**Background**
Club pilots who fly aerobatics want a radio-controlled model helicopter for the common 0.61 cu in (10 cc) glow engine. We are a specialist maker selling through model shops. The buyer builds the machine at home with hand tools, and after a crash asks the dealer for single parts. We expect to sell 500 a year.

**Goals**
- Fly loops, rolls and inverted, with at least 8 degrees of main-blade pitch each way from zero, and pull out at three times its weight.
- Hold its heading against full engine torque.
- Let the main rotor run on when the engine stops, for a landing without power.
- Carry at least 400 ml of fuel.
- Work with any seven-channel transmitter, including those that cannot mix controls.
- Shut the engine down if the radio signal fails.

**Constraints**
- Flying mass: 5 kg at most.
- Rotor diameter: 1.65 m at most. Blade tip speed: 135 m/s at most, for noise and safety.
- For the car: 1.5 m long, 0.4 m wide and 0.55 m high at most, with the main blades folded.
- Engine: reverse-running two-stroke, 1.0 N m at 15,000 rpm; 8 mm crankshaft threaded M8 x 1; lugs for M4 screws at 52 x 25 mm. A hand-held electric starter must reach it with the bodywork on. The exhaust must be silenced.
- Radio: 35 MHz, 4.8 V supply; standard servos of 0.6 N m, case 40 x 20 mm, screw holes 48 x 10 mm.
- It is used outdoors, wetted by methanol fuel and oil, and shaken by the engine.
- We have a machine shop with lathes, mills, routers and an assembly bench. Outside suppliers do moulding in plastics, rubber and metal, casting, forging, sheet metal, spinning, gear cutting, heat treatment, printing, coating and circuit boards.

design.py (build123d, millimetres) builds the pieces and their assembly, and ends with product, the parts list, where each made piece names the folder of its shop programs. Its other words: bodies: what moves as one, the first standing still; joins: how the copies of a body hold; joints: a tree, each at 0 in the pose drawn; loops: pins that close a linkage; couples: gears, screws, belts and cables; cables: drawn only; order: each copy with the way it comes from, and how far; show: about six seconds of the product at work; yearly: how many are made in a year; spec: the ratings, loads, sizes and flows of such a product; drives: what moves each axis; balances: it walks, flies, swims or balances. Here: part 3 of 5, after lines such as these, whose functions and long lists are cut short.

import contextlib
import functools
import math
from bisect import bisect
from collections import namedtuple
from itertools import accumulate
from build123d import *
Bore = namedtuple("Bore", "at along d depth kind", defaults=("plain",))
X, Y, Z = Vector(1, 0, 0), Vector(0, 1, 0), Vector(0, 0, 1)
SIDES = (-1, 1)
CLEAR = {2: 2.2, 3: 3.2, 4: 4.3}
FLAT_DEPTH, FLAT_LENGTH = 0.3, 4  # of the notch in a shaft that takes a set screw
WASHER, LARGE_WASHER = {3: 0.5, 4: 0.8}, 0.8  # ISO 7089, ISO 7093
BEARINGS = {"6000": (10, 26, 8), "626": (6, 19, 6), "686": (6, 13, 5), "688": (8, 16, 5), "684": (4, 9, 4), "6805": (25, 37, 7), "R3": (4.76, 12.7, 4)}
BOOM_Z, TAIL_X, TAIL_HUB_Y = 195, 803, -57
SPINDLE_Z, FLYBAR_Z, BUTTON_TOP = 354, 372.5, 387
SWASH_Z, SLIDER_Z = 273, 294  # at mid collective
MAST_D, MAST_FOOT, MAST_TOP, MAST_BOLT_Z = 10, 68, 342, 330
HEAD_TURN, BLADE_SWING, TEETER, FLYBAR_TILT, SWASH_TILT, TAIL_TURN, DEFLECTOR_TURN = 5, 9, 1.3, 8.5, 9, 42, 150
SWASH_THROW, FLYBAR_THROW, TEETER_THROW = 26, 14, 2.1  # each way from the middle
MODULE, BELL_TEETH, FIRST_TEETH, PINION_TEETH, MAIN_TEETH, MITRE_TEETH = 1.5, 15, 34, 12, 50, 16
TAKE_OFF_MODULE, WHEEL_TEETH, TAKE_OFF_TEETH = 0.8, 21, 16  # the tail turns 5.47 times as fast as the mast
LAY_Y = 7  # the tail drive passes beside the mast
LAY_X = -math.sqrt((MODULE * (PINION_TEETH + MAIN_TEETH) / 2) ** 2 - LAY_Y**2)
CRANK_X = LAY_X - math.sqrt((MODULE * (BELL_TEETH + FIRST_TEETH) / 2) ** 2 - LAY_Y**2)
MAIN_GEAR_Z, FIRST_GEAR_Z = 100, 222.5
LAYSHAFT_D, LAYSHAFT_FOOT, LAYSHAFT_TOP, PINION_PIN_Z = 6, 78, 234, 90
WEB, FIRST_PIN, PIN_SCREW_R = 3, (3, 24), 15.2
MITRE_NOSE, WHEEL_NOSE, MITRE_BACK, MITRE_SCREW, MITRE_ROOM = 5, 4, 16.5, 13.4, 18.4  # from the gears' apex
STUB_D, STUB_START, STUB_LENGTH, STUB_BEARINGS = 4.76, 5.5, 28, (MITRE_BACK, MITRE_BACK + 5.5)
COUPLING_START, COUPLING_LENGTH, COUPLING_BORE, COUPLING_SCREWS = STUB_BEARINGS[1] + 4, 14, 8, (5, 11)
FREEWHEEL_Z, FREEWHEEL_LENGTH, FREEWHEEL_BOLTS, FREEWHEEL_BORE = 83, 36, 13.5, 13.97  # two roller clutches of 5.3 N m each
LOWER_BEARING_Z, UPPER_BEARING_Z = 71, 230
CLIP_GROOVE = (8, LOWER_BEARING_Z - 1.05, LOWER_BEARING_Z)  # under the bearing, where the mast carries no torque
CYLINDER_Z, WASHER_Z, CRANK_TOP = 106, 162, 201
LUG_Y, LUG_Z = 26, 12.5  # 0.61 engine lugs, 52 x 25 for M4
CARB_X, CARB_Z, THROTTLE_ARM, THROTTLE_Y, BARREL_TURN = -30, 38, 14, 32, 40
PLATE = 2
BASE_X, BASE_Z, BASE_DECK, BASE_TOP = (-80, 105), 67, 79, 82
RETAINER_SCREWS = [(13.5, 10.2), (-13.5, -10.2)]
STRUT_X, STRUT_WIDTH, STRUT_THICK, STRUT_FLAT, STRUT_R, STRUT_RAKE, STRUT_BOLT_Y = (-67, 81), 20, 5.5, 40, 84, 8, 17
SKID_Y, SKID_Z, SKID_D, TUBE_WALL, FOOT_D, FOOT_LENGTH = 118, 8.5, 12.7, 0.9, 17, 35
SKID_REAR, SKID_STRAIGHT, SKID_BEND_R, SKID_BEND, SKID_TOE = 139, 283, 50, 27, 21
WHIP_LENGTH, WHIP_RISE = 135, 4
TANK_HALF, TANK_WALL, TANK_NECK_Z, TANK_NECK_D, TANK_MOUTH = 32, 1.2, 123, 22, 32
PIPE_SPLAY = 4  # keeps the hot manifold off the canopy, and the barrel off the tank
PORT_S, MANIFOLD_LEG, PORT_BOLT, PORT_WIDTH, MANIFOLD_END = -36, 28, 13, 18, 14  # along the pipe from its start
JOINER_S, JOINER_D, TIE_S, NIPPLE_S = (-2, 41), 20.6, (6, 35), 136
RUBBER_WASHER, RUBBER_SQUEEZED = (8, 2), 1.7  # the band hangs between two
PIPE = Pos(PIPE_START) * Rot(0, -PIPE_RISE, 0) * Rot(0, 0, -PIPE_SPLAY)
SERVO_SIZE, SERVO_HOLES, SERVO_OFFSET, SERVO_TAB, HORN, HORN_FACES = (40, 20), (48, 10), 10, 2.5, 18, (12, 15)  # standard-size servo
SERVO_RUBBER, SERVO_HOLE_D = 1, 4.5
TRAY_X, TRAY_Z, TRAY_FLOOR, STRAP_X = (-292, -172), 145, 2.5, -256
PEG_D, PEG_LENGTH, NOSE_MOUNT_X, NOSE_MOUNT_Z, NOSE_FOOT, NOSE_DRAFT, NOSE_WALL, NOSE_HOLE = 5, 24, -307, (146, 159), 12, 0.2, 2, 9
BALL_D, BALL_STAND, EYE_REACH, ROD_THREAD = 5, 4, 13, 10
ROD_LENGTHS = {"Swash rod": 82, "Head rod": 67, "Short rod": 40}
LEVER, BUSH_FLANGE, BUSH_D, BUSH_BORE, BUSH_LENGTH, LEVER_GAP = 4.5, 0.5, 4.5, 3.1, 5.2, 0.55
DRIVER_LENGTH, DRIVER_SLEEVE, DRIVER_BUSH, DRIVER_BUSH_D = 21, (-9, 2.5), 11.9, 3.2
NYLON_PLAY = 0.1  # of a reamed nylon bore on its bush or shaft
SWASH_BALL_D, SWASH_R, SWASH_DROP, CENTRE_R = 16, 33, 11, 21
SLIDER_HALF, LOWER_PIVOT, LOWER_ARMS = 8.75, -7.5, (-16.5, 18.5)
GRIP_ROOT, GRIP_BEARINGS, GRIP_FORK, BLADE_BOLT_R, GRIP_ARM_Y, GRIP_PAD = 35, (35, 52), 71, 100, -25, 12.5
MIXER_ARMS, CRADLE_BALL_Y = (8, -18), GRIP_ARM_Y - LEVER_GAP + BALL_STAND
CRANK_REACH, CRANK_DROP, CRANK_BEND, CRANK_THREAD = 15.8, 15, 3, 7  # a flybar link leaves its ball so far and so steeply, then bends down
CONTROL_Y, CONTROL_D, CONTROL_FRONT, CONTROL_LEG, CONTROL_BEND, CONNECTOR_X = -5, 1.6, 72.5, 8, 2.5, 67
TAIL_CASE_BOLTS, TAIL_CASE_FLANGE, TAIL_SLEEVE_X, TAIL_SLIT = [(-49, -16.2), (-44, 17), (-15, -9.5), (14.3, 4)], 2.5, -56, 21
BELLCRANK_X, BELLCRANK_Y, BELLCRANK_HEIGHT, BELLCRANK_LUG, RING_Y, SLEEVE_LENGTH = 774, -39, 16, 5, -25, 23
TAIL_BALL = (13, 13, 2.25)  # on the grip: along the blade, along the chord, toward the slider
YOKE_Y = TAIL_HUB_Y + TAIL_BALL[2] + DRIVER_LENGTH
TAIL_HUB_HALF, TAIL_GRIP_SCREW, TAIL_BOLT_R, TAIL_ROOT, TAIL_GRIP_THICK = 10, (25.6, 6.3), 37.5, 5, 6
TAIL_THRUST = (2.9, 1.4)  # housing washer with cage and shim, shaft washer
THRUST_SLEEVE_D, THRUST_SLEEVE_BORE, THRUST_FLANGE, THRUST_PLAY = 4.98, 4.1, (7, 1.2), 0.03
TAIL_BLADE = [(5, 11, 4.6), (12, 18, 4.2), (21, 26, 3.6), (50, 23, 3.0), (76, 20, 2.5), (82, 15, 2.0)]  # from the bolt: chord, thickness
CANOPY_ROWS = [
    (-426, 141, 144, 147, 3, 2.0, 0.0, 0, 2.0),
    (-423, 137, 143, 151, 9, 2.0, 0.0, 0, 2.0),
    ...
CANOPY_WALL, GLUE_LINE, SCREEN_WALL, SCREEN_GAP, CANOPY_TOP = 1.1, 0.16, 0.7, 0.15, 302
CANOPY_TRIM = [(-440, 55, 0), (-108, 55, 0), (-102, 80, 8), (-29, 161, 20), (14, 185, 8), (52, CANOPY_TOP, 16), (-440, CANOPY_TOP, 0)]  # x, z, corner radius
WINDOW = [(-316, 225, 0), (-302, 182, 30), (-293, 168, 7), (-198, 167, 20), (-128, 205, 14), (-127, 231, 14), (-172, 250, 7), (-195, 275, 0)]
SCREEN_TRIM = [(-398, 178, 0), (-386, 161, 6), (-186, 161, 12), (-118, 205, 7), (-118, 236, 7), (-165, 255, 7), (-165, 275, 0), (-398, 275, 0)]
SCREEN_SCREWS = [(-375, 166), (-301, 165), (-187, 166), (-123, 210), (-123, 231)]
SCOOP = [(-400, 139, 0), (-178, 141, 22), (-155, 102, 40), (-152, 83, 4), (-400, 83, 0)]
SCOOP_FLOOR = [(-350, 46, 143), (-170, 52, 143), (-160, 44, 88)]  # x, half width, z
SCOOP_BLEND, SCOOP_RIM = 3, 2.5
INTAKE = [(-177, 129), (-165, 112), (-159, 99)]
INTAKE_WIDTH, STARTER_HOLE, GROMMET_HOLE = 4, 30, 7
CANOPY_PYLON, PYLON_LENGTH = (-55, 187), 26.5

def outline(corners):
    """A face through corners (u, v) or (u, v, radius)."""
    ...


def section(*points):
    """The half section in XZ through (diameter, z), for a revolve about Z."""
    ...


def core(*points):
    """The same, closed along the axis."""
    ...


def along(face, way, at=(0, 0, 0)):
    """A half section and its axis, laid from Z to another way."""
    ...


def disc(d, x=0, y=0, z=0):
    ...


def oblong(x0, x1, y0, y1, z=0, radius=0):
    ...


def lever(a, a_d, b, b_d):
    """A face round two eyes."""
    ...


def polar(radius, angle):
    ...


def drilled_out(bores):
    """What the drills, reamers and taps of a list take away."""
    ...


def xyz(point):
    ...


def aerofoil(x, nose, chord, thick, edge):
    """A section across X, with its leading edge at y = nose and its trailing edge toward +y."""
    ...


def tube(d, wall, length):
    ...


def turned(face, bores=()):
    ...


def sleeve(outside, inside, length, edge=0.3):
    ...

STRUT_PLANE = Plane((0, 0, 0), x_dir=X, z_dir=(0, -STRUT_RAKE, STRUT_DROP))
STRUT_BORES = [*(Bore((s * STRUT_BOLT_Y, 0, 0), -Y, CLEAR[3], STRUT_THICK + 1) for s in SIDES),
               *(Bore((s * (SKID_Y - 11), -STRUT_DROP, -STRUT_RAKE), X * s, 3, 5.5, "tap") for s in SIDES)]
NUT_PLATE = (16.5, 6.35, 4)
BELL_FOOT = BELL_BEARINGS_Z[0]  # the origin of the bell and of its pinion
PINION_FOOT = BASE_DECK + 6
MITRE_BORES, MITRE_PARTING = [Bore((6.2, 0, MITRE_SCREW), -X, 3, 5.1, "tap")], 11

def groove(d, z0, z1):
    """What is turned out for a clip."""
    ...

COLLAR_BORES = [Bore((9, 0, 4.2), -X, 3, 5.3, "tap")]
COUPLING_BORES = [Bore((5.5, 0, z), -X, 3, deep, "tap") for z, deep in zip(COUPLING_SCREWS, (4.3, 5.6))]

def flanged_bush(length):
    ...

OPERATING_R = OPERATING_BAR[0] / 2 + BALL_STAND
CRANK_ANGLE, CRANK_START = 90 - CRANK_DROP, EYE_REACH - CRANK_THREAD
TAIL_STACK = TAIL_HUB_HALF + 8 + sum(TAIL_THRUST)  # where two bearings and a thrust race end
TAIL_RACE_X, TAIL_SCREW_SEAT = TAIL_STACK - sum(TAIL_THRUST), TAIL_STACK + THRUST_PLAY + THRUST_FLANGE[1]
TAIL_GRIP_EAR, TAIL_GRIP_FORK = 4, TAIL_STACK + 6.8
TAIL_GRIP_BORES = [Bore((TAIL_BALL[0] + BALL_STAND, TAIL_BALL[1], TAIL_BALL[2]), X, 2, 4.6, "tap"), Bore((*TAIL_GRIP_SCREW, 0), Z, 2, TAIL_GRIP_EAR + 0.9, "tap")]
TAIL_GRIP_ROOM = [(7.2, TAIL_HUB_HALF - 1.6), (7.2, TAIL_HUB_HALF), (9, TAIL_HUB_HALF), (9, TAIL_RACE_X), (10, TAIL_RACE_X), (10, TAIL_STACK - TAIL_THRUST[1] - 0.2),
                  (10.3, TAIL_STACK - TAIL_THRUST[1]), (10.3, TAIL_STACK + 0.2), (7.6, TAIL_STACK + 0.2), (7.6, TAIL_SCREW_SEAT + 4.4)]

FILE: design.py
def make_thrust_sleeve():
    """From its flange through a tail grip's thrust race: the screw clamps it and the inner rings on the hub, and the race turns free."""
    (flange, thick), long = THRUST_FLANGE, TAIL_SCREW_SEAT - TAIL_RACE_X
    return turned(section((THRUST_SLEEVE_BORE, 0), (flange, 0), (flange, thick), (THRUST_SLEEVE_D, thick), (THRUST_SLEEVE_D, long), (THRUST_SLEEVE_BORE, long)))


def make_tail_grip_half(drilled=True):
    """Along +X from the tail shaft. Two close round the bearings; the wing of one takes the ball, and that of the other balances it."""
    root, fork, (screw_x, screw_y), seat = TAIL_HUB_HALF - 1.6, TAIL_GRIP_FORK, TAIL_GRIP_SCREW, TAIL_BALL[0] + BALL_STAND
    with BuildPart() as half:
        revolve(*along(core((12.4, root), (12.8, root + 1), (12.8, TAIL_STACK + 1), (10, TAIL_STACK + 2.2), (10, fork)), X))
        extrude(oblong(seat + 0.6, fork, -screw_y - 2.7, screw_y + 2.7, radius=2), TAIL_GRIP_EAR)
        extrude(oblong(seat, seat + 6.5, screw_y + 2.4, TAIL_BALL[1] + 2.5, radius=0.8), 2 * TAIL_BALL[2])
        extrude(Pos(0, 0, TAIL_ROOT / 2) * lever((fork - 1, 0), 8, (TAIL_BOLT_R + 1.5, 0), 10), TAIL_GRIP_THICK - TAIL_ROOT / 2, dir=Z)
        revolve(*along(core(*TAIL_GRIP_ROOM), X), mode=Mode.SUBTRACT)
        with Locations((screw_x, -screw_y)):
            Hole(CLEAR[2] / 2)
        with Locations((TAIL_BOLT_R, 0)):
            Hole(1.55)
        split(bisect_by=Plane.XY)
        if drilled:
            add(drilled_out(TAIL_GRIP_BORES), mode=Mode.SUBTRACT)
    return half.part


def make_tail_blade():
    """The origin is its bolt."""
    with BuildPart() as blade:
        loft([aerofoil(x, -5.5 - min(x, 21) / 14, chord, thick, 0.9) for x, chord, thick in TAIL_BLADE], ruled=True)
        extrude(lever((0, 0), 13, (5, 0), 11.6), TAIL_ROOT / 2, both=True)
        Hole(1.55)
    return blade.part


YOKE_FACE = RING_Y + 4 - YOKE_Y + 2.7
SLEEVE_GROOVE = (7.6, YOKE_FACE, YOKE_FACE + 0.9)  # DIN 471, 8


def make_slider_sleeve(grooved=True):
    """From its flange toward the hub; a circlip shuts bearing and yoke in, and its nose runs on so that it cannot cock."""
    with BuildPart() as piece:
        revolve(section((6.03, 0), (10.4, 0), (10.4, 1.5), (7.97, 1.5), (7.97, SLEEVE_LENGTH - 0.3), (7.4, SLEEVE_LENGTH), (6.03, SLEEVE_LENGTH)), Axis.Z)
        if grooved:
            add(groove(*SLEEVE_GROOVE), mode=Mode.SUBTRACT)
    return piece.part


BELLCRANK_DROP = TAIL_CASE_FLANGE + LEVER_GAP + BELLCRANK_HEIGHT  # of its underside, below the boom's axis


def make_slider_ring():
    """Moulded round the slider's bearing, with a lip on each side; its pin (X) stands in the bellcrank."""
    side = [(20.4, 3.6), (14.2, 3.6), (14.2, 2.5), (16, 2.5)]
    with BuildPart() as ring:
        revolve(*along(core((5, 9), (5, 13), (3, 14), (3, BELLCRANK_DROP + 1)), X))
        revolve(section((20.6, 0), *side, *((d, -z) for d, z in side[::-1])), Axis.Z)
    return ring.part


YOKE_HALF = TAIL_BALL[1] - DRIVER_BUSH + DRIVER_SLEEVE[1] + 0.2
YOKE_BORES = [Bore((s * TAIL_BALL[0], -s * YOKE_HALF, 0), Y * s, 2, 2 * YOKE_HALF + 0.9, "tap") for s in SIDES]


def make_yoke(drilled=True):
    nose = RING_Y - 2.5 - YOKE_Y
    with BuildPart() as yoke:
        extrude(oblong(-TAIL_BALL[0] - 3, TAIL_BALL[0] + 3, -YOKE_HALF, YOKE_HALF, -2.7, 1), 5.4)
        revolve(core((12.4, -2.7), (12.4, 2.7), (10.6, 3.5), (10.4, nose)), Axis.Z)
        Hole(8.06 / 2)
        if drilled:
            add(drilled_out(YOKE_BORES), mode=Mode.SUBTRACT)
    return yoke.part


BELLCRANK_SLIDER, BELLCRANK_WIRE = (TAIL_X - BELLCRANK_X, RING_Y - BELLCRANK_Y), (0, CONTROL_Y - BELLCRANK_Y)
BELLCRANK_BUSH = BELLCRANK_HEIGHT + BUSH_LENGTH - LEVER
BELLCRANK_BORES = [Bore((0, 0, 0), Z, BUSH_D + NYLON_PLAY, BELLCRANK_HEIGHT + 1, "ream")]


def make_bellcrank(drilled=True):
    """A flat arm (X) works the slider's pin; a tall one (Y) reaches up to the control wire's bend."""
    (a, aside), (_, b), knee = BELLCRANK_SLIDER, BELLCRANK_WIRE, (8, RING_Y + 3 - BELLCRANK_Y)
    near, far = (a - 2.4, aside), (a + 2.8, aside)
    with BuildPart() as crank:
        with BuildSketch():
            add([lever((0, 0), 8.6, knee, 7), lever(knee, 7, near, 6.6), lever(near, 6.6, far, 6.6)])
            add(lever(near, 3.1, far, 3.1), mode=Mode.SUBTRACT)
        extrude(amount=LEVER)
        extrude(disc(8.6), BELLCRANK_HEIGHT, taper=0.6)
        extrude(lever((0, 0), 4.8, (0, b + 0.6), 4.6), BELLCRANK_HEIGHT, dir=Z, taper=0.6)
        extrude(Pos(0, 0, BELLCRANK_HEIGHT) * lever((0, b - 0.2), CONTROL_D + 0.1, (0, b + 0.8), CONTROL_D + 0.1), CONTROL_LEG - 2, dir=-Z, mode=Mode.SUBTRACT)
        extrude(disc(BUSH_D - 0.6), BELLCRANK_HEIGHT, taper=-0.5, mode=Mode.SUBTRACT)
        if drilled:
            add(drilled_out(BELLCRANK_BORES), mode=Mode.SUBTRACT)
    return crank.part


def make_bellcrank_bush():
    return flanged_bush(BELLCRANK_BUSH)


# ================================================================ canopy
def canopy_row(x):
    """The canopy's sizes at x, on curves that pass through the rows and never overshoot them."""
    rows = CANOPY_ROWS
    k = min(max(bisect([r[0] for r in rows], x) - 1, 0), len(rows) - 2)
    rates = [[(v - u) / (b[0] - a[0]) for u, v in zip(a, b)] for a, b in zip(rows, rows[1:])]
    slopes = [rates[0], *([2 * p * q / (p + q) if p * q > 0 else 0 for p, q in zip(a, b)] for a, b in zip(rates, rates[1:])), rates[-1]]
    h = rows[k + 1][0] - rows[k][0]
    t = (x - rows[k][0]) / h
    return [(1 + 2 * t) * (1 - t) ** 2 * a + t * (1 - t) ** 2 * h * p + t * t * (3 - 2 * t) * b + t * t * (t - 1) * h * q for a, b, p, q in zip(rows[k], rows[k + 1], slopes[k], slopes[k + 1])]


def canopy_curve(x, upper, grow=0.0, count=12):
    """Evenly spaced points on the left side at x, from the crease to the crown or the belly; grow moves the skin outward."""
    row, ahead = canopy_row(x), canopy_row(x + 0.5)
    belly, crease, crown, half = (row[i] + way * grow * math.hypot(1, 2 * (ahead[i] - row[i])) for i, way in ((1, -1), (2, 0), (3, 1), (4, 1)))
    high, power, lean, waist = (crown - crease, *row[5:8]) if upper else (belly - crease, row[8], 0.02, 0)
    fine = []
    for k in range(201):
        across, t = (abs(f(k * math.pi / 400)) ** (2 / power) if k < 200 else end for f, end in ((math.cos, 0), (math.sin, 1)))
        y = across * (half * (1 - lean * t) - waist * math.exp(-(((t - 0.9) / 0.13) ** 2)))
        fine.append(Vector(x, -y, crease + high * t * (1 - 0.03 * across * (1 - across ** 4))))
    run = [0, *accumulate((b - a).length for a, b in zip(fine, fine[1:]))]
    spots = [(bisect(run, s := run[-1] * k / count) - 1, s) for k in range(1, count)]
    return [fine[0], *(fine[i] + (fine[i + 1] - fine[i]) * ((s - run[i]) / (run[i + 1] - run[i])) for i, s in spots), fine[-1]]


@functools.cache
def canopy_hull(grow=0.0, past=0.0):
    """The left half of the smooth body, grown by grow, and carried on with draft by past beyond the seam."""
    first, last, sections = CANOPY_ROWS[0][0] - min(grow, 0) * 0.9, CANOPY_ROWS[-1][0] - min(grow, 0), []
    for k in range(31):
        x = first + (last - first) * (k / 30) ** 1.45
        upper, lower = canopy_curve(x, True, grow), canopy_curve(x, False, grow)
        seam = [upper[-1], *(p + Vector(0, past, way * past / 15) for p, way in ((upper[-1], 1), (lower[-1], -1)) if past), lower[-1]]
        sections.append(Wire([*(Edge.make_spline(p, parameters=list(range(len(p)))) for p in (upper, lower)), *(Edge.make_line(a, b) for a, b in zip(seam, seam[1:]))]))
    return Solid.make_loft(sections)


def canopy_point(x, z, grow=0.0):
    """Where the left side passes x and z, and the way out of the skin there."""
    def side(x, z):
        points = canopy_curve(x, True, grow, 60)
        k = bisect([p.Z for p in points], z) - 1
        return points[k] + (points[k + 1] - points[k]) * ((z - points[k].Z) / (points[k + 1].Z - points[k].Z))
    return side(x, z), (side(x + 1, z) - side(x - 1, z)).cross(side(x, z + 1) - side(x, z - 1)).normalized()


def scoop_cutter(sink):
    """The air scoop in the canopy's flank, made larger all round by sink."""
    a, b, c = (Vector(x, -y, z) for x, y, z in SCOOP_FLOOR)
    floor = Plane(a, x_dir=b - a, z_dir=(c - a).cross(b - a))
    with BuildPart() as scoop:
        with BuildSketch(Plane.XZ.offset(20)):
            add(outline(SCOOP))
            offset(amount=sink - 3)
        extrude(amount=55, taper=-6)
        split(bisect_by=floor.offset(-sink))
        fillet(scoop.faces().sort_by(Axis.Y)[-1].edges(), SCOOP_BLEND + sink)
    return scoop.part


def canopy_skin(wall=0.0, past=0.0):
    """The left half with its scoop, whose rim is rounded; with wall, the room inside it."""
    hull, cutter = canopy_hull(-wall, past), scoop_cutter(wall)
    skin = hull.cut(cutter)
    return skin.fillet(SCOOP_RIM - 0.6 * wall, [e for e in skin.edges() if all(solid.shell().distance_to(e @ 0.5) < 0.001 for solid in (hull, cutter))])


@functools.cache
def canopy_shell():
    return canopy_skin().cut(canopy_skin(CANOPY_WALL, 2))


def make_left_canopy():
    with BuildPart() as canopy:
        add(canopy_shell())
        with BuildSketch(Plane.XZ.offset(GLUE_LINE / 2)):
            add(outline(CANOPY_TRIM))
            add(outline(WINDOW), mode=Mode.SUBTRACT)
            with Locations(CANOPY_PYLON):
                Circle(GROMMET_HOLE / 2, mode=Mode.SUBTRACT)
        extrude(amount=90, mode=Mode.INTERSECT)
        with BuildSketch(Plane.XZ.offset(35)):
            SlotArc(Edge.make_three_point_arc(*INTAKE), INTAKE_WIDTH)
        extrude(amount=50, mode=Mode.SUBTRACT)
        with Locations((CRANK_X, 0, 285)):
            Cylinder(STARTER_HOLE / 2, 40, mode=Mode.SUBTRACT)
        for x, z in SCREEN_SCREWS:
            at, out = canopy_point(x, z)
            with Locations(Plane(at, z_dir=out)):
                Cylinder(CLEAR[2] / 2, 8, mode=Mode.SUBTRACT)
    return canopy.part


def make_right_canopy():
    return mirror(make_left_canopy(), Plane.XZ)


def nose_section(x, inset=0.0, more=0.0):
    """Across the canopy at x: inset from its inner skin, and higher and lower than the nose mount by more."""
    low, high = NOSE_MOUNT_Z
    left = [canopy_point(x, z, -CANOPY_WALL - 1.5 * GLUE_LINE)[0] + Y * inset for z in (low - more, (low + high) / 2, high + more)]
    right = [Vector(x, -p.Y, p.Z) for p in left]
    return Face(Wire([Edge.make_three_point_arc(*left), Edge.make_line(left[2], right[2]), Edge.make_three_point_arc(*right[::-1]), Edge.make_line(right[0], left[0])]))


def make_nose_mount():
    """A bridge across the canopy with a foot glued to each side; its grommet slides onto the radio tray's peg."""
    low, front = NOSE_MOUNT_Z[0], NOSE_MOUNT_X - NOSE_WALL
    with BuildPart() as mount:
        loft([nose_section(front), nose_section(front + NOSE_FOOT, more=NOSE_DRAFT)])
        loft([nose_section(x, NOSE_WALL, 1) for x in (NOSE_MOUNT_X, front + NOSE_FOOT + 1)], mode=Mode.SUBTRACT)
        with BuildSketch(Plane.YZ.offset(front)):
            add(outline([(-24, low + 1), (-6, low - 8, 6), (6, low - 8, 6), (24, low + 1)]))
        extrude(amount=NOSE_WALL)
        with Locations(Plane((front, 0, TRAY_Z + TRAY_FLOOR), z_dir=X)):
            Cylinder(NOSE_HOLE / 2, 10, mode=Mode.SUBTRACT)
    return mount.part


def make_screen():
    with BuildPart() as screen:
        add(canopy_hull(SCREEN_GAP + SCREEN_WALL))
        add(canopy_hull(SCREEN_GAP, 2), mode=Mode.SUBTRACT)
        with BuildSketch(Plane.XZ.offset(-5)):
            add(outline(SCREEN_TRIM))
        extrude(amount=90, mode=Mode.INTERSECT)
        for x, z in SCREEN_SCREWS:
            at, out = canopy_point(x, z)
            with Locations(Plane(at, z_dir=out)):
                Cylinder(1.2, 8, mode=Mode.SUBTRACT)
        mirror(about=Plane.XZ)
    return screen.part


# ================================================================ bought parts
def hexagon(across, z=0):
    return Pos(0, 0, z) * outline([tuple(polar(across / math.sqrt(3), 60 * k))[:2] for k in range(6)])

def make_cap_screw(d, length):
    """ISO 4762."""
    head, key = {2: (3.8, 1.5), 3: (5.5, 2.5), 4: (7, 3), 5: (8.5, 4)}[d]
    with BuildPart() as screw:
        revolve(core((0.77 * d, -length), (d, 0.12 * d - length), (d, 0), (head, 0), (head, 0.9 * d), (head - 0.16 * d, d)), Axis.Z)
        extrude(hexagon(key, 0.45 * d), d, mode=Mode.SUBTRACT)
    return screw.part


def make_washer_screw(d, length):
    """ISO 10644: a cap screw with a captive plain washer."""
    with BuildPart() as screw:
        add(make_cap_screw(d, length))
        extrude(disc(2 * d + 1, z=-WASHER[d]), WASHER[d])
    return screw.part


def make_button_screw(length):
    """ISO 7380 M3."""
    with BuildPart() as screw:
        revolve(core((2.3, -length), (3, 0.36 - length), (3, 0), (5.7, 0), (5.7, 0.25), (5.1, 0.75), (4, 1.3), (2.7, 1.65)), Axis.Z)
        extrude(hexagon(2, 0.66), 2, mode=Mode.SUBTRACT)
    return screw.part


def make_set_screw(d, length):
    """ISO 4026."""
    with BuildPart() as screw:
        revolve(core((0.77 * d, -length), (d, 0.12 * d - length), (d, 0)), Axis.Z)
        extrude(-hexagon(d / 2), d / 2, mode=Mode.SUBTRACT)
    return screw.part


def make_tapping_screw(length):
    """Pan head, 2.2."""
    with BuildPart() as screw:
        revolve(core((0.4, -length), (2.2, 1.76 - length), (2.2, 0), (4.2, 0), (4.2, 1.06), (2.8, 1.83)), Axis.Z)
        for turn in (0, 90):
            extrude(Rot(0, 0, turn) * oblong(-1.1, 1.1, -0.25, 0.25, 0.85), 2, mode=Mode.SUBTRACT)
    return screw.part


def make_nut(d):
    """M2 is ISO 4032; M3 and M5 are ISO 10511."""
    across, high, top = {2: (4, 1.6, 1.6), 3: (5.5, 2.4, 4), 5: (8, 4.7, 6.2)}[d]
    with BuildPart() as nut:
        extrude(hexagon(across), high)
        if top > high:
            revolve(core((across - 0.3, high), (across - 0.3, top - 0.5), (across - 1.1, top)), Axis.Z)
        Hole(d / 2)
    return nut.part


def make_stud(d, length):
    return turned(core((0.77 * d, -length), (d, 0.12 * d - length), (d, 0)))


def make_dowel(d, length):
    return turned(core((0.8 * d, 0), (d, 0.1 * d), (d, length - 0.1 * d), (0.8 * d, length)))


def make_spring_pin(d, length):
    """ISO 8752."""
    with BuildPart() as pin:
        add(sleeve(d, 0.6 * d, length, 0.1 * d))
        extrude(oblong(0, d, -0.1, 0.1), length, mode=Mode.SUBTRACT)
    return pin.part


def make_e_clip():
    """DIN 6799, 8."""
    with BuildPart() as clip:
        with BuildSketch():
            Circle(8)
            Circle(4, mode=Mode.SUBTRACT)
            add(outline([(0, -3.3), (4, -3.3), (9, -5.2), (9, 5.2), (4, 3.3), (0, 3.3)]), mode=Mode.SUBTRACT)
        extrude(amount=1)
    return clip.part


def make_circlip(bore, wide, thick):
    """DIN 471."""
    ear = bore / 2 + 0.55 * wide
    with BuildPart() as clip:
        with BuildSketch():
            with Locations((-0.25 * wide, 0)):
                Circle(bore / 2 + 0.75 * wide)
            with Locations(*((ear, s * 0.9 * wide) for s in SIDES)):
                Circle(0.65 * wide)
                Circle(0.3 * wide, mode=Mode.SUBTRACT)
            Circle(bore / 2, mode=Mode.SUBTRACT)
            add(oblong(0, bore, -0.3 * wide, 0.3 * wide), mode=Mode.SUBTRACT)
        extrude(amount=thick)
    return clip.part


def make_inner_ring(name):
    bore, outside, width = BEARINGS[name]
    return tube(bore + 0.32 * (outside - bore), 0.16 * (outside - bore), width)


def make_outer_ring(name):
    """With its balls and shields."""
    bore, outside, width = BEARINGS[name]
    shield, face = bore + 0.32 * (outside - bore) + 0.1, outside - 0.28 * (outside - bore)
    return turned(section((shield, 0.3), (face, 0.3), (face, 0), (outside, 0), (outside, width), (face, width), (face, width - 0.3), (shield, width - 0.3)))


def make_thrust_housing_washer():
    """F8-16M with its cage and its shim, which bears on an outer ring."""
    return turned(section((8.3, 0.5), (14, 0.5), (14, 0), (16, 0), (16, 3.9), (8.3, 3.9)))


def make_thrust_shaft_washer():
    return tube(15.8, 3.9, 1.6)


def make_tail_thrust_housing_washer():
    """F5-10M with its cage and its shim, which bears on an outer ring."""
    return turned(section((5.2, 0.3), (7.6, 0.3), (7.6, 0), (9, 0), (9, 0.3), (10, 0.3), (10, TAIL_THRUST[0]), (5.2, TAIL_THRUST[0])))


def make_link_ball():
    """A steel ball on an M2 stud; the origin is its seat."""
    with BuildPart() as ball:
        revolve(core((1.6, -4), (2, -3.8), (2, 0), (3.8, 0), (3.8, 0.6), (2.5, 0.9), (2.5, BALL_STAND)), Axis.Z)
        with Locations((0, 0, BALL_STAND)):
            Sphere(BALL_D / 2)
        extrude(hexagon(1.5, BALL_STAND + 0.8), 2, mode=Mode.SUBTRACT)
    return ball.part


def make_ball_link():
    """A nylon eye (axis Z) that snaps over a ball, with an M2 shank along X."""
    with BuildPart() as link:
        extrude(lever((0, 0), 8.2, (6, 0), 4), 1.2, both=True)
        revolve(*along(core((2.4, 4), (4.2, 6.5), (4.2, EYE_REACH)), X))
        revolve(*along(core((2, 4.8), (2, EYE_REACH)), X), mode=Mode.SUBTRACT)
        Sphere(BALL_D / 2 + 0.02, mode=Mode.SUBTRACT)
    return link.part


DOUBLE_LINK = FLYBAR_Z - SPINDLE_Z


def make_double_link():
    with BuildPart() as link:
        with BuildSketch():
            add(lever((0, 0), 4, (DOUBLE_LINK, 0), 4))
            with Locations((0, 0), (DOUBLE_LINK, 0)):
                Circle(4.1)
        extrude(amount=1.2, both=True)
        with Locations((0, 0, 0), (DOUBLE_LINK, 0, 0)):
            Sphere(BALL_D / 2 + 0.02, mode=Mode.SUBTRACT)
    return link.part


SERVO_SCREWS = [(a * SERVO_HOLES[0] / 2 - SERVO_OFFSET, b * SERVO_HOLES[1] / 2) for a in SIDES for b in SIDES]


def make_servo():
    """The origin lies on the output's axis, under the mounting tabs; the case runs toward -X."""
    long, wide = SERVO_SIZE
    with BuildPart() as servo:
        with BuildSketch(Plane.XY.offset(-27)):
            with Locations((-SERVO_OFFSET, 0)):
                RectangleRounded(long, wide, 1.5)
        extrude(amount=36.5)
        extrude(oblong(-SERVO_OFFSET - 27, 27 - SERVO_OFFSET, -9, 9, radius=1.5), SERVO_TAB)
        extrude(disc(13, z=9.5), 1.5)
        extrude(disc(6.06, z=3), 9, mode=Mode.SUBTRACT)
        extrude(disc(9, z=3), 2.1, mode=Mode.SUBTRACT)
        with Locations(*SERVO_SCREWS):
            Hole(SERVO_HOLE_D / 2)
    return servo.part


def make_servo_grommet():
    """With its eyelet, which takes the screw's squeeze."""
    low, high = -SERVO_RUBBER, SERVO_TAB + SERVO_RUBBER
    return turned(section((3.1, low), (6.5, low), (6.5, 0), (SERVO_HOLE_D, 0), (SERVO_HOLE_D, SERVO_TAB), (6.5, SERVO_TAB), (6.5, high), (3.1, high)))


HORN_BORES = [Bore((HORN, 0, HORN_FACES[1]), -Z, 2, HORN_FACES[1] - HORN_FACES[0], "tap")]


def make_servo_output():
    """Its end is splined."""
    return turned(section((0, 3.05), (8.8, 3.05), (8.8, 5.05), (6, 5.05), (6, 13.8), (1.7, 13.8), (1.7, 7.5), (0, 7.5)))


def make_servo_horn():
    low, high = HORN_FACES
    with BuildPart() as horn:
        revolve(core((9, 11.2), (9, high)), Axis.Z)
        extrude(Pos(0, 0, low) * lever((0, 0), 8.8, (HORN, 0), 5.6), high - low, dir=Z)
        revolve(core((6, 11.2), (6, 13.8), (2.4, 13.8), (2.4, high)), Axis.Z, mode=Mode.SUBTRACT)
        add(drilled_out(HORN_BORES), mode=Mode.SUBTRACT)
    return horn.part


ENGINE = Pos(CRANK_X, 0, CYLINDER_Z)
PORT = ENGINE.inverse() * PIPE * Pos(PORT_S, MANIFOLD_LEG, 0) * Rot(0, 0, PIPE_SPLAY)
ENGINE_BORES = [Bore((PORT * Pos(0, 0, s * PORT_BOLT)).position, Y, 3, 7, "tap") for s in SIDES]


def make_engine():
    """A 0.61 cu in two-stroke: the crankshaft along Z, the cylinder toward -X."""
    washer = WASHER_Z - CYLINDER_Z
    with BuildPart() as engine:
        revolve(core((36, -22.5), (40, -20), (40, 18), (25, 26), (24, washer - 4.5), (24, washer - 0.6)), Axis.Z)
        extrude(oblong(-5, 0, -LUG_Y - 4.5, LUG_Y + 4.5, -18), 36)
        revolve(*along(core((36, 5), (36, 44), (30, 44), (30, 68), (36, 68), (36, 77), (9, 77), (9, 83), (3, 83), (3, 87)), -X))
        for k in range(10):
            revolve(*along(core((42 + 4 * (k > 6), 46 + 3.4 * k), (42 + 4 * (k > 6), 47.4 + 3.4 * k)), -X))
        add(PORT * Solid.make_box(PORT_WIDTH, 20, 34, Plane((-PORT_WIDTH / 2, 0, -17))))
        revolve(*along(core((17, 0), (17, 17)), -X, (0, 0, CARB_Z)))
        revolve(*along(core((12, 9), (12, 17)), -X, (0, 0, CARB_Z)), mode=Mode.SUBTRACT)
        revolve(*along(core((12.4, 0), (12.4, 12)), Y, PORT.position), mode=Mode.SUBTRACT)
        revolve(core((30, 3), (30, 12.1), (15.06, 12.1), (15.06, washer - 4.1), (23.2, washer - 4.1), (23.2, washer)), Axis.Z, mode=Mode.SUBTRACT)
        add(drilled_out([Bore((0, a * LUG_Y, b * LUG_Z), -X, CLEAR[4], 5) for a in SIDES for b in SIDES] + ENGINE_BORES), mode=Mode.SUBTRACT)
    return engine.part


def make_crankshaft():
    washer = WASHER_Z - CYLINDER_Z
    return turned(core((29.6, 3.2), (29.6, 12), (15, 12), (15, washer - 4), (22.6, washer - 4), (22.6, washer), (8, washer), (8, CRANK_TOP - CYLINDER_Z - 0.6), (6.8, CRANK_TOP - CYLINDER_Z)))


FUEL_NIPPLE = (9, -17)


def make_carburettor():
    """The origin is the barrel's middle; the needle valve and the fuel nipple are on the left."""
    with BuildPart() as carburettor:
        revolve(*along(core((16, -15), (13, -11), (13, 13), (12, 13), (12, -CARB_X - 9)), X))
        revolve(*along(core((7, -24), (7, -21), (5, -21), (5, -13), (17, -13), (17, 14)), Y))
        revolve(*along(core((3.2, 0), (3.2, FUEL_NIPPLE[0])), X, (0, FUEL_NIPPLE[1], 0)))
        revolve(*along(core((12.06, -8), (12.06, 12.05), (6.06, 12.05), (6.06, 14)), Y), mode=Mode.SUBTRACT)
        revolve(*along(core((13, -15), (8, -8), (8, -CARB_X)), X), mode=Mode.SUBTRACT)
    return carburettor.part


THROTTLE_BORES = [Bore((-THROTTLE_ARM, THROTTLE_Y, 0), -Y, 2, 3, "tap")]


def make_throttle_barrel():
    """At half throttle."""
    with BuildPart() as barrel:
        revolve(*along(core((12, -7.95), (12, 12), (6, 12), (6, THROTTLE_Y)), Y))
        revolve(*along(core((8, -7), (8, 7)), X.rotate(Axis.Y, BARREL_TURN)), mode=Mode.SUBTRACT)
        extrude(Plane.XZ.offset(-THROTTLE_Y) * lever((0, 0), 9, (-THROTTLE_ARM, 0), 5.6), 3, dir=-Y)
        add(drilled_out(THROTTLE_BORES), mode=Mode.SUBTRACT)
    return barrel.part


def block(long, wide, high, radius=0.0):
    with BuildPart() as piece:
        Box(long, wide, high, align=(Align.CENTER, Align.CENTER, Align.MIN))
        if radius:
            fillet(piece.edges(), radius)
    return piece.part


RECEIVER, BATTERY, GYRO, PAD = (62, 36, 21), (92, 42, 23), (31, 28, 30), 2
FAIL_SAFE = (18, 28, 10)
SOCKET_X, SOCKETS, SOCKET_DEPTH, PLUG_HEIGHT = 24, range(-12, 13, 4), 6, 13


def plug_face(y=0, half=4):
    """A servo plug, keyed by two bevelled corners."""
    return Pos(0, y) * outline([(-half, -1.4), (half, -1.4), (half, 0.8), (3.4, 1.4), (-3.4, 1.4), (-half, 0.8)])


def make_servo_plug():
    with BuildPart() as plug:
        extrude(plug_face(), PLUG_HEIGHT)
    return plug.part


SOCKET_HEIGHT = 8.5


def make_servo_socket():
    """Shrouded and keyed, on the mixer board."""
    with BuildPart() as socket:
        add(block(9.6, 4.4, SOCKET_HEIGHT))
        extrude(Pos(0, 0, SOCKET_HEIGHT - SOCKET_DEPTH) * plug_face(half=3.98), SOCKET_DEPTH, mode=Mode.SUBTRACT)
    return socket.part


def make_battery_socket():
    with BuildPart() as socket:
        add(block(10, 14, 6))
        extrude(Plane.XZ.offset(7) * oblong(-3.98, 3.98, 1, 5), 8, dir=Y, mode=Mode.SUBTRACT)
    return socket.part


def make_receiver():
    with BuildPart() as receiver:
        add(block(*RECEIVER, 1.5))
        for y in SOCKETS:
            extrude(Pos(SOCKET_X, 0, RECEIVER[2] - SOCKET_DEPTH) * plug_face(y, 3.98), SOCKET_DEPTH, mode=Mode.SUBTRACT)
    return receiver.part


def make_gyro():
    with BuildPart() as gyro:
        add(block(*GYRO, 2))
        extrude(Plane.XZ.offset(GYRO[1] / 2) * oblong(-9, 4, 4, GYRO[2] - 6, radius=1), 0.5, dir=Y, mode=Mode.SUBTRACT)
    return gyro.part


STRAP_Z = (TRAY_Z - PAD - BATTERY[2], TRAY_Z + TRAY_FLOOR + PAD + RECEIVER[2])


def make_strap():
    low, high = STRAP_Z
    with BuildPart() as strap:
        with BuildSketch(Plane.YZ):
            add(oblong(-22.4, 22.4, low - 1.2, high + 1.2, radius=3))
            add(oblong(-21.2, 21.2, low, high, radius=1.8), mode=Mode.SUBTRACT)
        extrude(amount=8, both=True)
    return strap.part


SWITCH_BORES = [Bore((s * 10, 0, 0), -Z, 2, 4.5, "tap") for s in SIDES]


def make_switch():
    with BuildPart() as switch:
        extrude(-oblong(-13, 13, -5.5, 5.5, radius=1), 10)
        extrude(oblong(-7, 7, -3, 3, -3.1), 2.1, mode=Mode.SUBTRACT)
        extrude(oblong(-5, 5, -2.05, 2.05, -1), 1, mode=Mode.SUBTRACT)
        add(drilled_out(SWITCH_BORES), mode=Mode.SUBTRACT)
    return switch.part


def make_switch_knob():
    with BuildPart() as knob:
        extrude(oblong(-7, 2, -2.95, 2.95, -3.05), 2)
        extrude(oblong(-4.5, -0.5, -2, 2, -1.05), 7)
    return knob.part


def make_glow_socket():
    return turned(section((0, -9), (8, -9), (8, 0), (6, 0), (6, PLATE + 4), (4, PLATE + 4), (4, 0), (0, 0)))


def make_charge_socket():
    return turned(section((0, -13), (6.5, -13), (6.5, -8), (8, -8), (8, 0), (10, 0), (10, 2), (5.7, 2), (5.7, -7), (2, -7), (2, 0), (0, 0)))


def make_panel_nut(d):
    with BuildPart() as nut:
        extrude(hexagon(d + 2), 2)
        Hole(d / 2)
    return nut.part


def make_aerial():
    """A whip on its loading coil, which stands in the skid's toe in place of the cap."""
    plug, bend = SKID_D - 2 * TUBE_WALL - 0.08, SKID_BEND - WHIP_RISE
    with BuildPart() as aerial:
        revolve(core((plug - 0.8, -16), (plug, -15), (plug, 0), (SKID_D, 0), (SKID_D - 0.1, 1.5), (4.5, 12), (2.4, 13)), Axis.Z)
        revolve(*along(core((1.2, 0), (1.2, WHIP_LENGTH - 3), (2.4, WHIP_LENGTH - 2), (2.4, WHIP_LENGTH)), Z.rotate(Axis.Y, -bend), (0, 0, 11)))
    return aerial.part


def make_clunk():
    """The weight at the end of the feed line (Z), which follows the fuel round the tank."""
    return turned(section((2, -12), (6, -12), (8, -11), (8, -3), (3.2, -2), (3.2, 4), (2, 4)))


def make_tank_stopper():
    """A rubber bung with its cap, and tubes for feed and pressure; Z points out of the tank."""
    neck = TANK_NECK_D - 2 * TANK_WALL + 1.2  # as its screw swells it
    with BuildPart() as stopper:
        revolve(core((neck - 2.2, -10), (neck, -8), (neck, 0), (TANK_NECK_D, 0), (TANK_NECK_D, 2)), Axis.Z)
        with Locations((4.5, 0, -3), (-4.5, 0, -3)):
            Cylinder(1.6, 22)
            Cylinder(1.1, 22, mode=Mode.SUBTRACT)
    return stopper.part


def make_deflector():
    """A ribbed silicone elbow, pushed over the stinger (Z)."""
    with BuildPart() as deflector:
        with BuildLine(Plane.XZ) as path:
            run = Line((0, 0), (0, 26))
            bend = JernArc(run @ 1, run % 1, 22, -48)
            Line(bend @ 1, bend @ 1 + (bend % 1) * 12)
        with BuildSketch():
            Circle(7.8)
            Circle(5.85, mode=Mode.SUBTRACT)
        sweep(path=path.line)
        for z in range(1, 22, 4):
            revolve(section((14, z), (17.2, z), (17.2, z + 2.2), (14, z + 2.2)), Axis.Z)
    return deflector.part


def make_cable_tie():
    with BuildPart() as tie:
        add(tube(JOINER_D + 1.7, 1.2, 3.6))
        extrude(oblong(JOINER_D / 2, JOINER_D / 2 + 6, -2.2, 2.2, -0.4, 0.6), 4.4)
    return tie.part


def make_hose_grommet():
    side = [(9.9, PLATE / 2), (13, PLATE / 2), (12, PLATE / 2 + 1.2), (7, PLATE / 2 + 1.2)]
    return turned(section(*side, *((d, -z) for d, z in side[::-1])))


def make_nose_grommet():
    side = [(NOSE_HOLE - 0.1, NOSE_WALL / 2), (12, NOSE_WALL / 2), (11, NOSE_WALL / 2 + 1.5), (PEG_D + 1.4, NOSE_WALL / 2 + 1.5), (PEG_D - 0.2, NOSE_WALL / 2)]
    return turned(section(*side, *((d, -z) for d, z in side[::-1])))


def make_rubber_washer():
    return tube(RUBBER_WASHER[0], (RUBBER_WASHER[0] - 3) / 2, RUBBER_WASHER[1])


def make_grommet():
    half = CANOPY_WALL / 2 + 0.1
    return turned(section((3, -half - 1.5), (9.4, -half - 1.5), (10.4, -half), (GROMMET_HOLE - 0.2, -half), (GROMMET_HOLE - 0.2, half), (10.4, half), (9.4, half + 1.5), (3, half + 1.5)))


# ================================================================ the tools of assembly
PLACES, BODIES, JOINS, JOINTS, LOOPS, SERVOS, HORN_TURNS, STEPS = {}, {"frame": []}, [], [], [], {}, {}, [[]]
Ball = namedtuple("Ball", "body centre axis")
FLIP, HERE = Rot(180, 0, 0), Location()
UNDER_POWER = {"main rotor": 0, "rotor teeter": -TEETER}  # the freewheel grips, and the dampers keep the spindle level


def at(origin, z_dir=Z, x_dir=None):
    return Location(Plane(origin, x_dir=x_dir, z_dir=z_dir))


def spot(place, x=0, y=0, z=0):
    return (place * Pos(x, y, z)).position


def heading(place, way=Z):
    return spot(place, *way) - place.position


def settle(miss, a=0.0, b=1.0):
    """The angle at which a linkage closes."""
    while abs(miss(b)) > 1e-7:
        a, b = b, b - miss(b) * (b - a) / (miss(b) - miss(a))
    return b


def copy_of(name, place, body="frame"):
    PLACES.setdefault(name, []).append(place)
    BODIES.setdefault(body, []).append(f"{name}-{len(PLACES[name])}")
    return BODIES[body][-1]


def step(copies, way, travel):
    STEPS[-1].append({"put": copies, "from": xyz(way), "travel": travel})
    return copies


def leaving(*moves):
    """The last step's way in, from its place outward, goes on by these moves."""
    last = STEPS[-1][-1]
    last["path"] = [xyz(move) for move in (Vector(last.pop("from")) * last.pop("travel"), *moves)]


def put(name, place, body="frame", way=Z, travel=30, **joins):
    """One copy, brought in along one of its own axes; each keyword names a join and what it is made with."""
    copy, = step([copy_of(name, place, body)], heading(place, way), travel)
    JOINS.extend([copy, other, kind] for kind, others in joins.items() for other in ([others] if isinstance(others, str) else others))
    return copy


@contextlib.contextmanager
def group(name, way, travel):
    """What is put inside is built aside, and then brought in as one."""
    STEPS.append([])
    yield
    STEPS[0].append({"group": name, "steps": STEPS.pop()})
    step(["@" + name], way, travel)


def hinge(name, on, place, axis=Z, **more):
    JOINTS.append({"name": name, "type": "hinge", "on": on, "moves": name, "at": xyz(place.position), "axis": xyz(heading(place, axis)), **more})
    return name


def latest(name):
    return f"{name}-{len(PLACES[name])}"


# A "glue" join on a thread or a bearing is thread lock or retaining compound, which tools undo
def screw(d, length, place, body="frame", kind="Screw", lock=()):
    """lock: the metal piece in which thread lock holds it."""
    return put(f"{kind} M{d}x{length}", place, body, travel=length + 0.5, glue=lock)


def bolt(d, length, place, grip, body="frame", kind="Screw"):
    """A screw, and its nut beyond the grip."""
    screw(d, length, place, body, kind)
    put(f"Nut M{d}", place * Pos(0, 0, -grip) * FLIP, body, travel=length - grip + 0.3)


def washer_and_screw(d, length, place, lock=()):
    screw(d, length, place * Pos(0, 0, WASHER[d]), kind="Washer screw", lock=lock)


def set_screw(d, length, place, bore, reach, body="frame", lock=()):
    """In a tapped bore of a piece, with its tip on a shaft that lies reach below the mouth."""
    way = Vector(bore.along)
    return screw(d, length, place * at(Vector(bore.at) + way * (reach - length), -way), body, "Set screw", lock)


def bearing(name, place, inner, outer, way=Z, travel=12):
    rings = [copy_of(f"Bearing {name} {ring} ring", place, body) for ring, body in (("inner", inner), ("outer", outer))]
    return step(rings, heading(place, way), travel)


def join(kind, *pairs):
    JOINS.extend([a, b, kind] for a, b in pairs)


def retainer(place, name="Bearing retainer", screws=RETAINER_SCREWS, body="frame"):
    put(name, place, body, travel=8)
    for x, y in screws:
        put("Tapping screw 2.2x6.5", place * Pos(x, y, PLATE), body, travel=7)


def ball_at(seat, body):
    return Ball(body, spot(seat, z=BALL_STAND), heading(seat))


def ball(seat, body, lock=()):
    put("Link ball", seat, body, travel=5, glue=lock)
    return ball_at(seat, body)


def eye(end, way):
    return at(end.centre, end.axis - way * end.axis.dot(way), way)


def ball_loop(body, end):
    LOOPS.append({"type": "ball", "between": [body, end.body], "at": xyz(end.centre), "axis": xyz(end.axis)})


def hung(name, a, b):
    JOINTS.append({"name": name, "type": "ball", "on": a.body, "moves": name, "at": xyz(a.centre), "axis": xyz((b.centre - a.centre).normalized())})
    ball_loop(name, b)


def link(name, a, b, rod=None):
    """Snaps over two balls: a threaded rod with an eye screwed to each end, or a double link."""
    way = (b.centre - a.centre).normalized()
    if rod:
        with group(name, a.axis, 4.2):
            put(rod, at((a.centre + b.centre - way * ROD_LENGTHS[rod]) / 2, way), name)
            for end, inward in ((a, way), (b, -way)):
                put("Ball link", eye(end, inward), name, -X, 10)
    else:
        put("Double link", eye(a, way), name, travel=5)
    hung(name, a, b)


def cranked_link(name, a, b):
    """From the ball a up to the ball b, with its knee on the side that a points to."""
    span, down = (a.centre - b.centre).length, (a.centre - b.centre).normalized()
    out = (a.axis - down * a.axis.dot(down)).normalized()
    lean = math.radians(CRANK_ANGLE) - math.asin(CRANK_REACH * math.sin(math.radians(CRANK_ANGLE)) / span)
    top = down * math.cos(lean) + out * math.sin(lean)
    leg = (a.centre - b.centre - top * CRANK_REACH).normalized()
    with group(name, a.axis, 12):
        put("Flybar rod", at(b.centre + top * CRANK_START, top, leg - top * leg.dot(top)), name)
        for end, inward in ((a, -leg), (b, top)):
            put("Ball link", eye(end, inward), name, -X, 10)
    leaving(Z * -8, a.axis * 30)
    hung(name, a, b)


def lever_on(piece, name, on, seat, turn=0.0):
    """A lever with its steel bush and screw; seat is the face that the bush stands on."""
    place = seat * Pos(0, 0, LEVER_GAP) * Rot(0, 0, turn)
    put("Pivot bush", seat, on, travel=2)
    put(piece, place, hinge(name, on, place), travel=6)
    screw(3, 12, seat * Pos(0, 0, BUSH_LENGTH), on)
    return place


def driver(name, on, seat, end, *away):
    """A hinged arm on a bush, with an eye for a ball."""
    hub = spot(seat, z=DRIVER_BUSH - DRIVER_SLEEVE[1] - 0.2)
    axis = heading(seat)
    way = (end.centre - hub - axis * (end.centre - hub).dot(axis)).normalized()
    place = at(hub, axis, way)
    with group(name, axis, 3):
        put("Driver arm", place, hinge(name, on, place))
        put("Stud M2x10", place * at((DRIVER_LENGTH - EYE_REACH + 6.2, 0, 0), X), name, travel=5)
        put("Ball link", eye(end, -way), name, -X, 8)
        put("Driver bush", seat, on, travel=13)
    leaving(*away)
    screw(2, 16, seat * Pos(0, 0, DRIVER_BUSH), on)
    ball_loop(name, end)


def side_plate(side, inner):
    return at((0, side * inner + PLATE * (side > 0), 0), -Y, X)


def on_side(side, y, x, z):
    """A place on a side of the chassis that looks outward."""
    return at((x, side * y, z), Y * side, X)


def servo(name, case, throw, way):
    """way: along its own axes, the side of the frame that it comes from."""
    with group(name + " case", heading(case, way), 45):
        parts = step([copy_of("Servo", case), copy_of("Servo output", case, hinge(name, "frame", case, range=throw, after=UNDER_POWER))], heading(case), 10)
        for x, y in SERVO_SCREWS:
            put("Servo grommet", case * Pos(x, y), travel=6, press=parts[0])
    SERVOS[name] = {"joint": name, "by": parts, "rated": 0.4, "peak": 0.6, "speed": 300}


SERVO_INSIDE, SERVO_STACK = SERVO_TAB + SERVO_RUBBER, SERVO_TAB + 2 * SERVO_RUBBER + PLATE


def servo_screws(case, side=HERE):
    """Through the grommets and the frame, into a nut plate at each end; side turns the heads to the servo's underside."""
    middle = case * Pos(0, 0, SERVO_STACK / 2 - SERVO_RUBBER) * side
    for x in sorted({x for x, _ in SERVO_SCREWS}):
        strip = put("Servo nut plate", middle * Pos(x, 0, -SERVO_STACK / 2 - NUT_PLATE[2] / 2) * Rot(0, 0, 90), way=-Z, travel=30)
        for s in SIDES:
            screw(3, 12, middle * Pos(x, s * SERVO_HOLES[1] / 2, SERVO_STACK / 2), lock=strip)


def horn(name, place, seat=Pos(HORN, 0, HORN_FACES[1])):
    with group(name + " horn", heading(place), 20):
        put("Servo horn", place, name, press=SERVOS[name]["by"][1])
        end = ball(place * seat, name)
    put("Tapping screw 2.2x6.5", place * Pos(0, 0, HORN_FACES[1]), name, travel=8)
    return end


HEAD = Rot(0, 0, HEAD_TURN)
SWASH = Pos(0, 0, SWASH_Z) * Rot(0, SWASH_TILT, 0)
CENTRE = SWASH * Rot(0, 0, settle(lambda a: spot(HEAD.inverse() * SWASH * Rot(0, 0, a), CENTRE_R).Y))
HALVES = [Rot(0, 0, 0), Rot(0, 0, 180)]
SPINDLE = HEAD * Pos(0, 0, SPINDLE_Z) * Rot(0, TEETER, 0)
CRADLE = HEAD * Pos(0, 0, FLYBAR_Z) * Rot(-FLYBAR_TILT, 0, 0)
LOWER_SEATS = [HEAD * half * at((LOWER_PIVOT, -SLIDER_HALF, SLIDER_Z), -Y, X) for half in HALVES]
LOWER_TURNS = [settle(lambda a: (spot(seat * Rot(0, 0, a), LOWER_ARMS[0], 0, -SLIDER_HALF) - spot(CENTRE * half, -CENTRE_R)).length - DRIVER_LENGTH) for seat, half in zip(LOWER_SEATS, HALVES)]
OUTER_BALL = LEVER_GAP + LEVER + BALL_STAND


def flybar_link(k, pitch):
    return (spot(LOWER_SEATS[k] * Rot(0, 0, LOWER_TURNS[k]), LOWER_ARMS[1], 0, OUTER_BALL) - spot(CRADLE * Rot(0, pitch, 0) * HALVES[k], OPERATING_R)).length


FLYBAR = CRADLE * Rot(0, settle(lambda a: flybar_link(0, a) - flybar_link(1, a)), 0)
MIXER_SEAT = at((0, GRIP_ARM_Y, 0), -Y, X)
PITCH_LINK = Vector(MIXER_ARMS[0], GRIP_ARM_Y - OUTER_BALL + CENTRE_R, SPINDLE_Z - SWASH_Z).length


def upper_turn(half, pitch):
    seat, above = SPINDLE * half * Rot(pitch, 0, 0) * MIXER_SEAT, spot(CRADLE * half, MIXER_ARMS[1], CRADLE_BALL_Y)
    return settle(lambda a: (spot(seat * Rot(0, 0, a), MIXER_ARMS[1], 0, LEVER_GAP - BALL_STAND) - above).length - DOUBLE_LINK)


def pitch_link(half, pitch):
    mixer = SPINDLE * half * Rot(pitch, 0, 0) * MIXER_SEAT * Rot(0, 0, upper_turn(half, pitch))
    return (spot(mixer, MIXER_ARMS[0], 0, OUTER_BALL) - spot(CENTRE * half, 0, -CENTRE_R)).length


BLADE_PITCHES = [settle(lambda a: pitch_link(half, a) - PITCH_LINK) for half in HALVES]


def swash_servo(name, case, stud, way):
    end = stud[0] + stud[1] * BALL_STAND
    level = at(case.position, heading(case), X)
    length = lambda turn, swash: (spot(level * Rot(0, 0, turn), HORN, 0, HORN_FACES[1] + BALL_STAND) - spot(swash, *end)).length
    turn = settle(lambda a: length(a, SWASH) - length(0, Pos(0, 0, SWASH_Z)))
    HORN_TURNS[name] = turn
    servo(name, case, [round(s * SWASH_THROW - turn, 1) for s in SIDES], way)
    return level * Rot(0, 0, turn)


def meshed(centre, teeth, other_centre, other_teeth, other_turn):
    """The turn at which a spur gear's gap takes the other's tooth."""
    line = math.degrees(math.atan2(centre[1] - other_centre[1], centre[0] - other_centre[0]))
    return line + 180 + 180 / teeth - (other_turn - line) * other_teeth / teeth


def angle_between(a, b, about):
    return math.degrees(math.atan2(a.cross(b).dot(about), a.dot(b)))


def in_mesh(other, other_teeth, axis, teeth, near):
    """The place of a bevel gear on axis whose gap takes the other's tooth, with its set screw as close to the way near as its teeth let it."""
    turn = angle_between(axis, heading(other, X), heading(other))
    return max((at(other.position, axis, heading(other)) * Rot(0, 0, (180 + 360 * k - turn * other_teeth) / teeth) for k in range(teeth)), key=lambda place: heading(place, X).dot(near))


def gear_on_flat(name, place, d, body, way, travel):
    """A bevel gear on a shaft of the diameter d."""
    copy = put(name, place, body, way, travel)
    set_screw(3, 3 + (d == STUB_D), place, MITRE_BORES[0], 6.2 - d / 2 + FLAT_DEPTH, body, copy)
    return copy


def stub_shaft(name, place):
    """A bevel gear on its shaft, two bearings and a coupling."""
    put("Stub shaft", place * Pos(0, 0, STUB_START), "tail drive")
    gear = gear_on_flat(name, place, STUB_D, "tail drive", -Z, 12)
    for z in STUB_BEARINGS:
        bearing("R3", place * Pos(0, 0, z), "tail drive", "frame", travel=18)
    coupling = place * Pos(0, 0, COUPLING_START)
    set_screw(3, 3, coupling, COUPLING_BORES[0], 5.5 - STUB_D / 2 + FLAT_DEPTH, "tail drive", put("Coupling", coupling, "tail drive", travel=9))
    return gear, coupling


# Every gear is turned to suit its neighbour, from the tail rotor forward.
LAYSHAFT, APEX, TAIL_APEX = Pos(LAY_X, LAY_Y), Vector(LAY_X, LAY_Y, BOOM_Z), Vector(TAIL_X, LAY_Y, BOOM_Z)
TAIL = at((TAIL_X, TAIL_HUB_Y, BOOM_Z), Y, (math.cos(math.radians(TAIL_TURN)), 0, math.sin(math.radians(TAIL_TURN))))
TAIL_OUTPUT = at(TAIL_APEX, -Y, heading(TAIL, Y))
TAIL_INPUT = in_mesh(TAIL_OUTPUT, MITRE_TEETH, -X, MITRE_TEETH, -Z)
TAKE_OFF = at(APEX, X, heading(TAIL_INPUT, X))
WHEEL = in_mesh(TAKE_OFF, TAKE_OFF_TEETH, Z, WHEEL_TEETH, X)
LAY_TURN = angle_between(X, heading(WHEEL, X), Z)
MAIN_TURN, BELL_TURN = meshed((0, 0), MAIN_TEETH, (LAY_X, LAY_Y), PINION_TEETH, LAY_TURN), meshed((CRANK_X, 0), BELL_TEETH, (LAY_X, LAY_Y), FIRST_TEETH, LAY_TURN)

# ================================================================ base and undercarriage
CRANK = Pos(CRANK_X, 0)
hinge("main gear", "frame", Pos(0, 0, MAIN_GEAR_Z), after={**UNDER_POWER, "tail pitch": 0})
hinge("layshaft", "frame", Pos(APEX))
hinge("clutch bell", "frame", CRANK * Pos(0, 0, BELL_FOOT))
hinge("crankshaft", "frame", ENGINE)
hinge("tail drive", "frame", Pos(APEX), X)
hinge("tail rotor", "frame", Pos(TAIL_APEX), Y)

base = put("Base", HERE)
mast_foot = bearing("6000", Pos(0, 0, LOWER_BEARING_Z), "main rotor", "frame", -Z, 14)
layshaft_foot = bearing("626", LAYSHAFT * Pos(0, 0, BASE_DECK), "layshaft", "frame")
join("press", (mast_foot[1], base), (layshaft_foot[1], base))
STRUTS = [at((x, 0, BASE_Z), X, Y) for x in STRUT_X]
for strut in STRUTS:
    put("Strut", strut, way=-Y)
    for s in SIDES:
        screw(3, 16, strut * at((s * STRUT_BOLT_Y, -STRUT_THICK * STRUT_PLANE.y_dir.Y, 0), -Y))
TOE = Vector(-math.cos(math.radians(SKID_BEND)), 0, math.sin(math.radians(SKID_BEND)))
for k, s in enumerate(SIDES):
    skid = Pos(SKID_REAR, s * SKID_Y, SKID_Z)
    tube_copy = put("Skid", skid, way=-X, travel=260)
    toe = skid * at(Vector(-SKID_STRAIGHT - SKID_BEND_R * TOE.Z, 0, SKID_BEND_R * (1 + TOE.X)) + TOE * SKID_TOE, TOE, Y.cross(TOE))
    put("Aerial" if s > 0 else "Skid cap", toe, travel=18, glue=tube_copy)
    for strut in STRUTS:
        set_screw(3, 4, strut, STRUT_BORES[2 + k], 11 - SKID_D / 2)

# ================================================================ mast and layshaft
with group("freewheel", Z, 40):
    main = Rot(0, 0, MAIN_TURN)
    freewheel_hub = put("Freewheel hub", main * Pos(0, 0, FREEWHEEL_Z), "main gear")
    freewheels = [put("Roller freewheel", Pos(0, 0, FREEWHEEL_Z + z), "main gear", travel=34, press=freewheel_hub) for z in (6, 18)]
    put("Long bush", Pos(0, 0, BASE_DECK), "main gear", -Z, press=freewheel_hub)
    put("Short bush", Pos(0, 0, FREEWHEEL_Z + FREEWHEEL_LENGTH - 6), "main gear", press=freewheel_hub)
    main_gear = put("Main gear", main * Pos(0, 0, MAIN_GEAR_Z), "main gear")
    for k in range(4):
        screw(3, 8, main * Pos(polar(FREEWHEEL_BOLTS, 90 * k) + Z * (MAIN_GEAR_Z + WEB / 2)), "main gear", lock=freewheel_hub)
mast = put("Mast", HEAD, "main rotor", travel=60)
# The freewheel: its rollers wedge on the mast under power, and let the rotor run on in autorotation.
hinge("main rotor", "main gear", Pos(0, 0, MAIN_GEAR_Z), holds_by=[freewheels[0], mast], after={"rotor teeter": -TEETER, "main gear": 0})
put("Clip", Pos(0, 0, CLIP_GROOVE[1] + 0.025), "main rotor", -X, 13, snap=mast)
retainer(Pos(0, 0, LOWER_BEARING_Z) * FLIP)


def mast_collar(z):
    place = HEAD * Pos(0, 0, z)
    set_screw(3, 4, place, COLLAR_BORES[0], 9 - MAST_D / 2, "main rotor", put("Mast collar", place, "main rotor", travel=MAST_TOP + 6 - z))


mast_collar(FREEWHEEL_Z + FREEWHEEL_LENGTH + 0.1)
with group("gear case", Z, 40):
    lay = LAYSHAFT * Rot(0, 0, LAY_TURN)
    layshaft = put("Layshaft", lay, "layshaft")
    wheel = gear_on_flat("Take-off wheel", WHEEL, LAYSHAFT_D, "layshaft", Z, 36)
    for z, way, travel in ((MITRE_BACK, Z, 25), (-16, -Z, 110)):
        join("glue", (bearing("686", Pos(APEX + Z * z), "layshaft", "frame", way, travel)[0], layshaft))
    join("glue", (layshaft_foot[0], layshaft))
    put("Pin 3x24", lay * at((-FIRST_PIN[1] / 2, 0, FIRST_GEAR_Z), X), "layshaft", travel=16, press=layshaft)
    first_gear = put("First gear", lay * Pos(0, 0, FIRST_GEAR_Z), "layshaft", travel=20)
    for s in SIDES:
        seat = lay * Pos(s * PIN_SCREW_R, 0, FIRST_GEAR_Z - WEB / 2) * FLIP
        put("Large washer", seat, "layshaft", travel=3)
        screw(3, 6, seat * Pos(0, 0, LARGE_WASHER), "layshaft", "Button screw")
    pinion = put("Pinion", lay * Pos(0, 0, PINION_FOOT), "layshaft", -Z)
    put("Pin 2x12", lay * at((-6, 0, PINION_PIN_Z), X, Z), "layshaft", travel=13, press=[pinion, layshaft])
    with group("take-off", X, 20):
        take_off, front_coupling = stub_shaft("Take-off pinion", TAKE_OFF)
    gear_case = put("Gear case", at(APEX, -Y, X))
    put("Gear case cover", at(APEX, Y, -X))
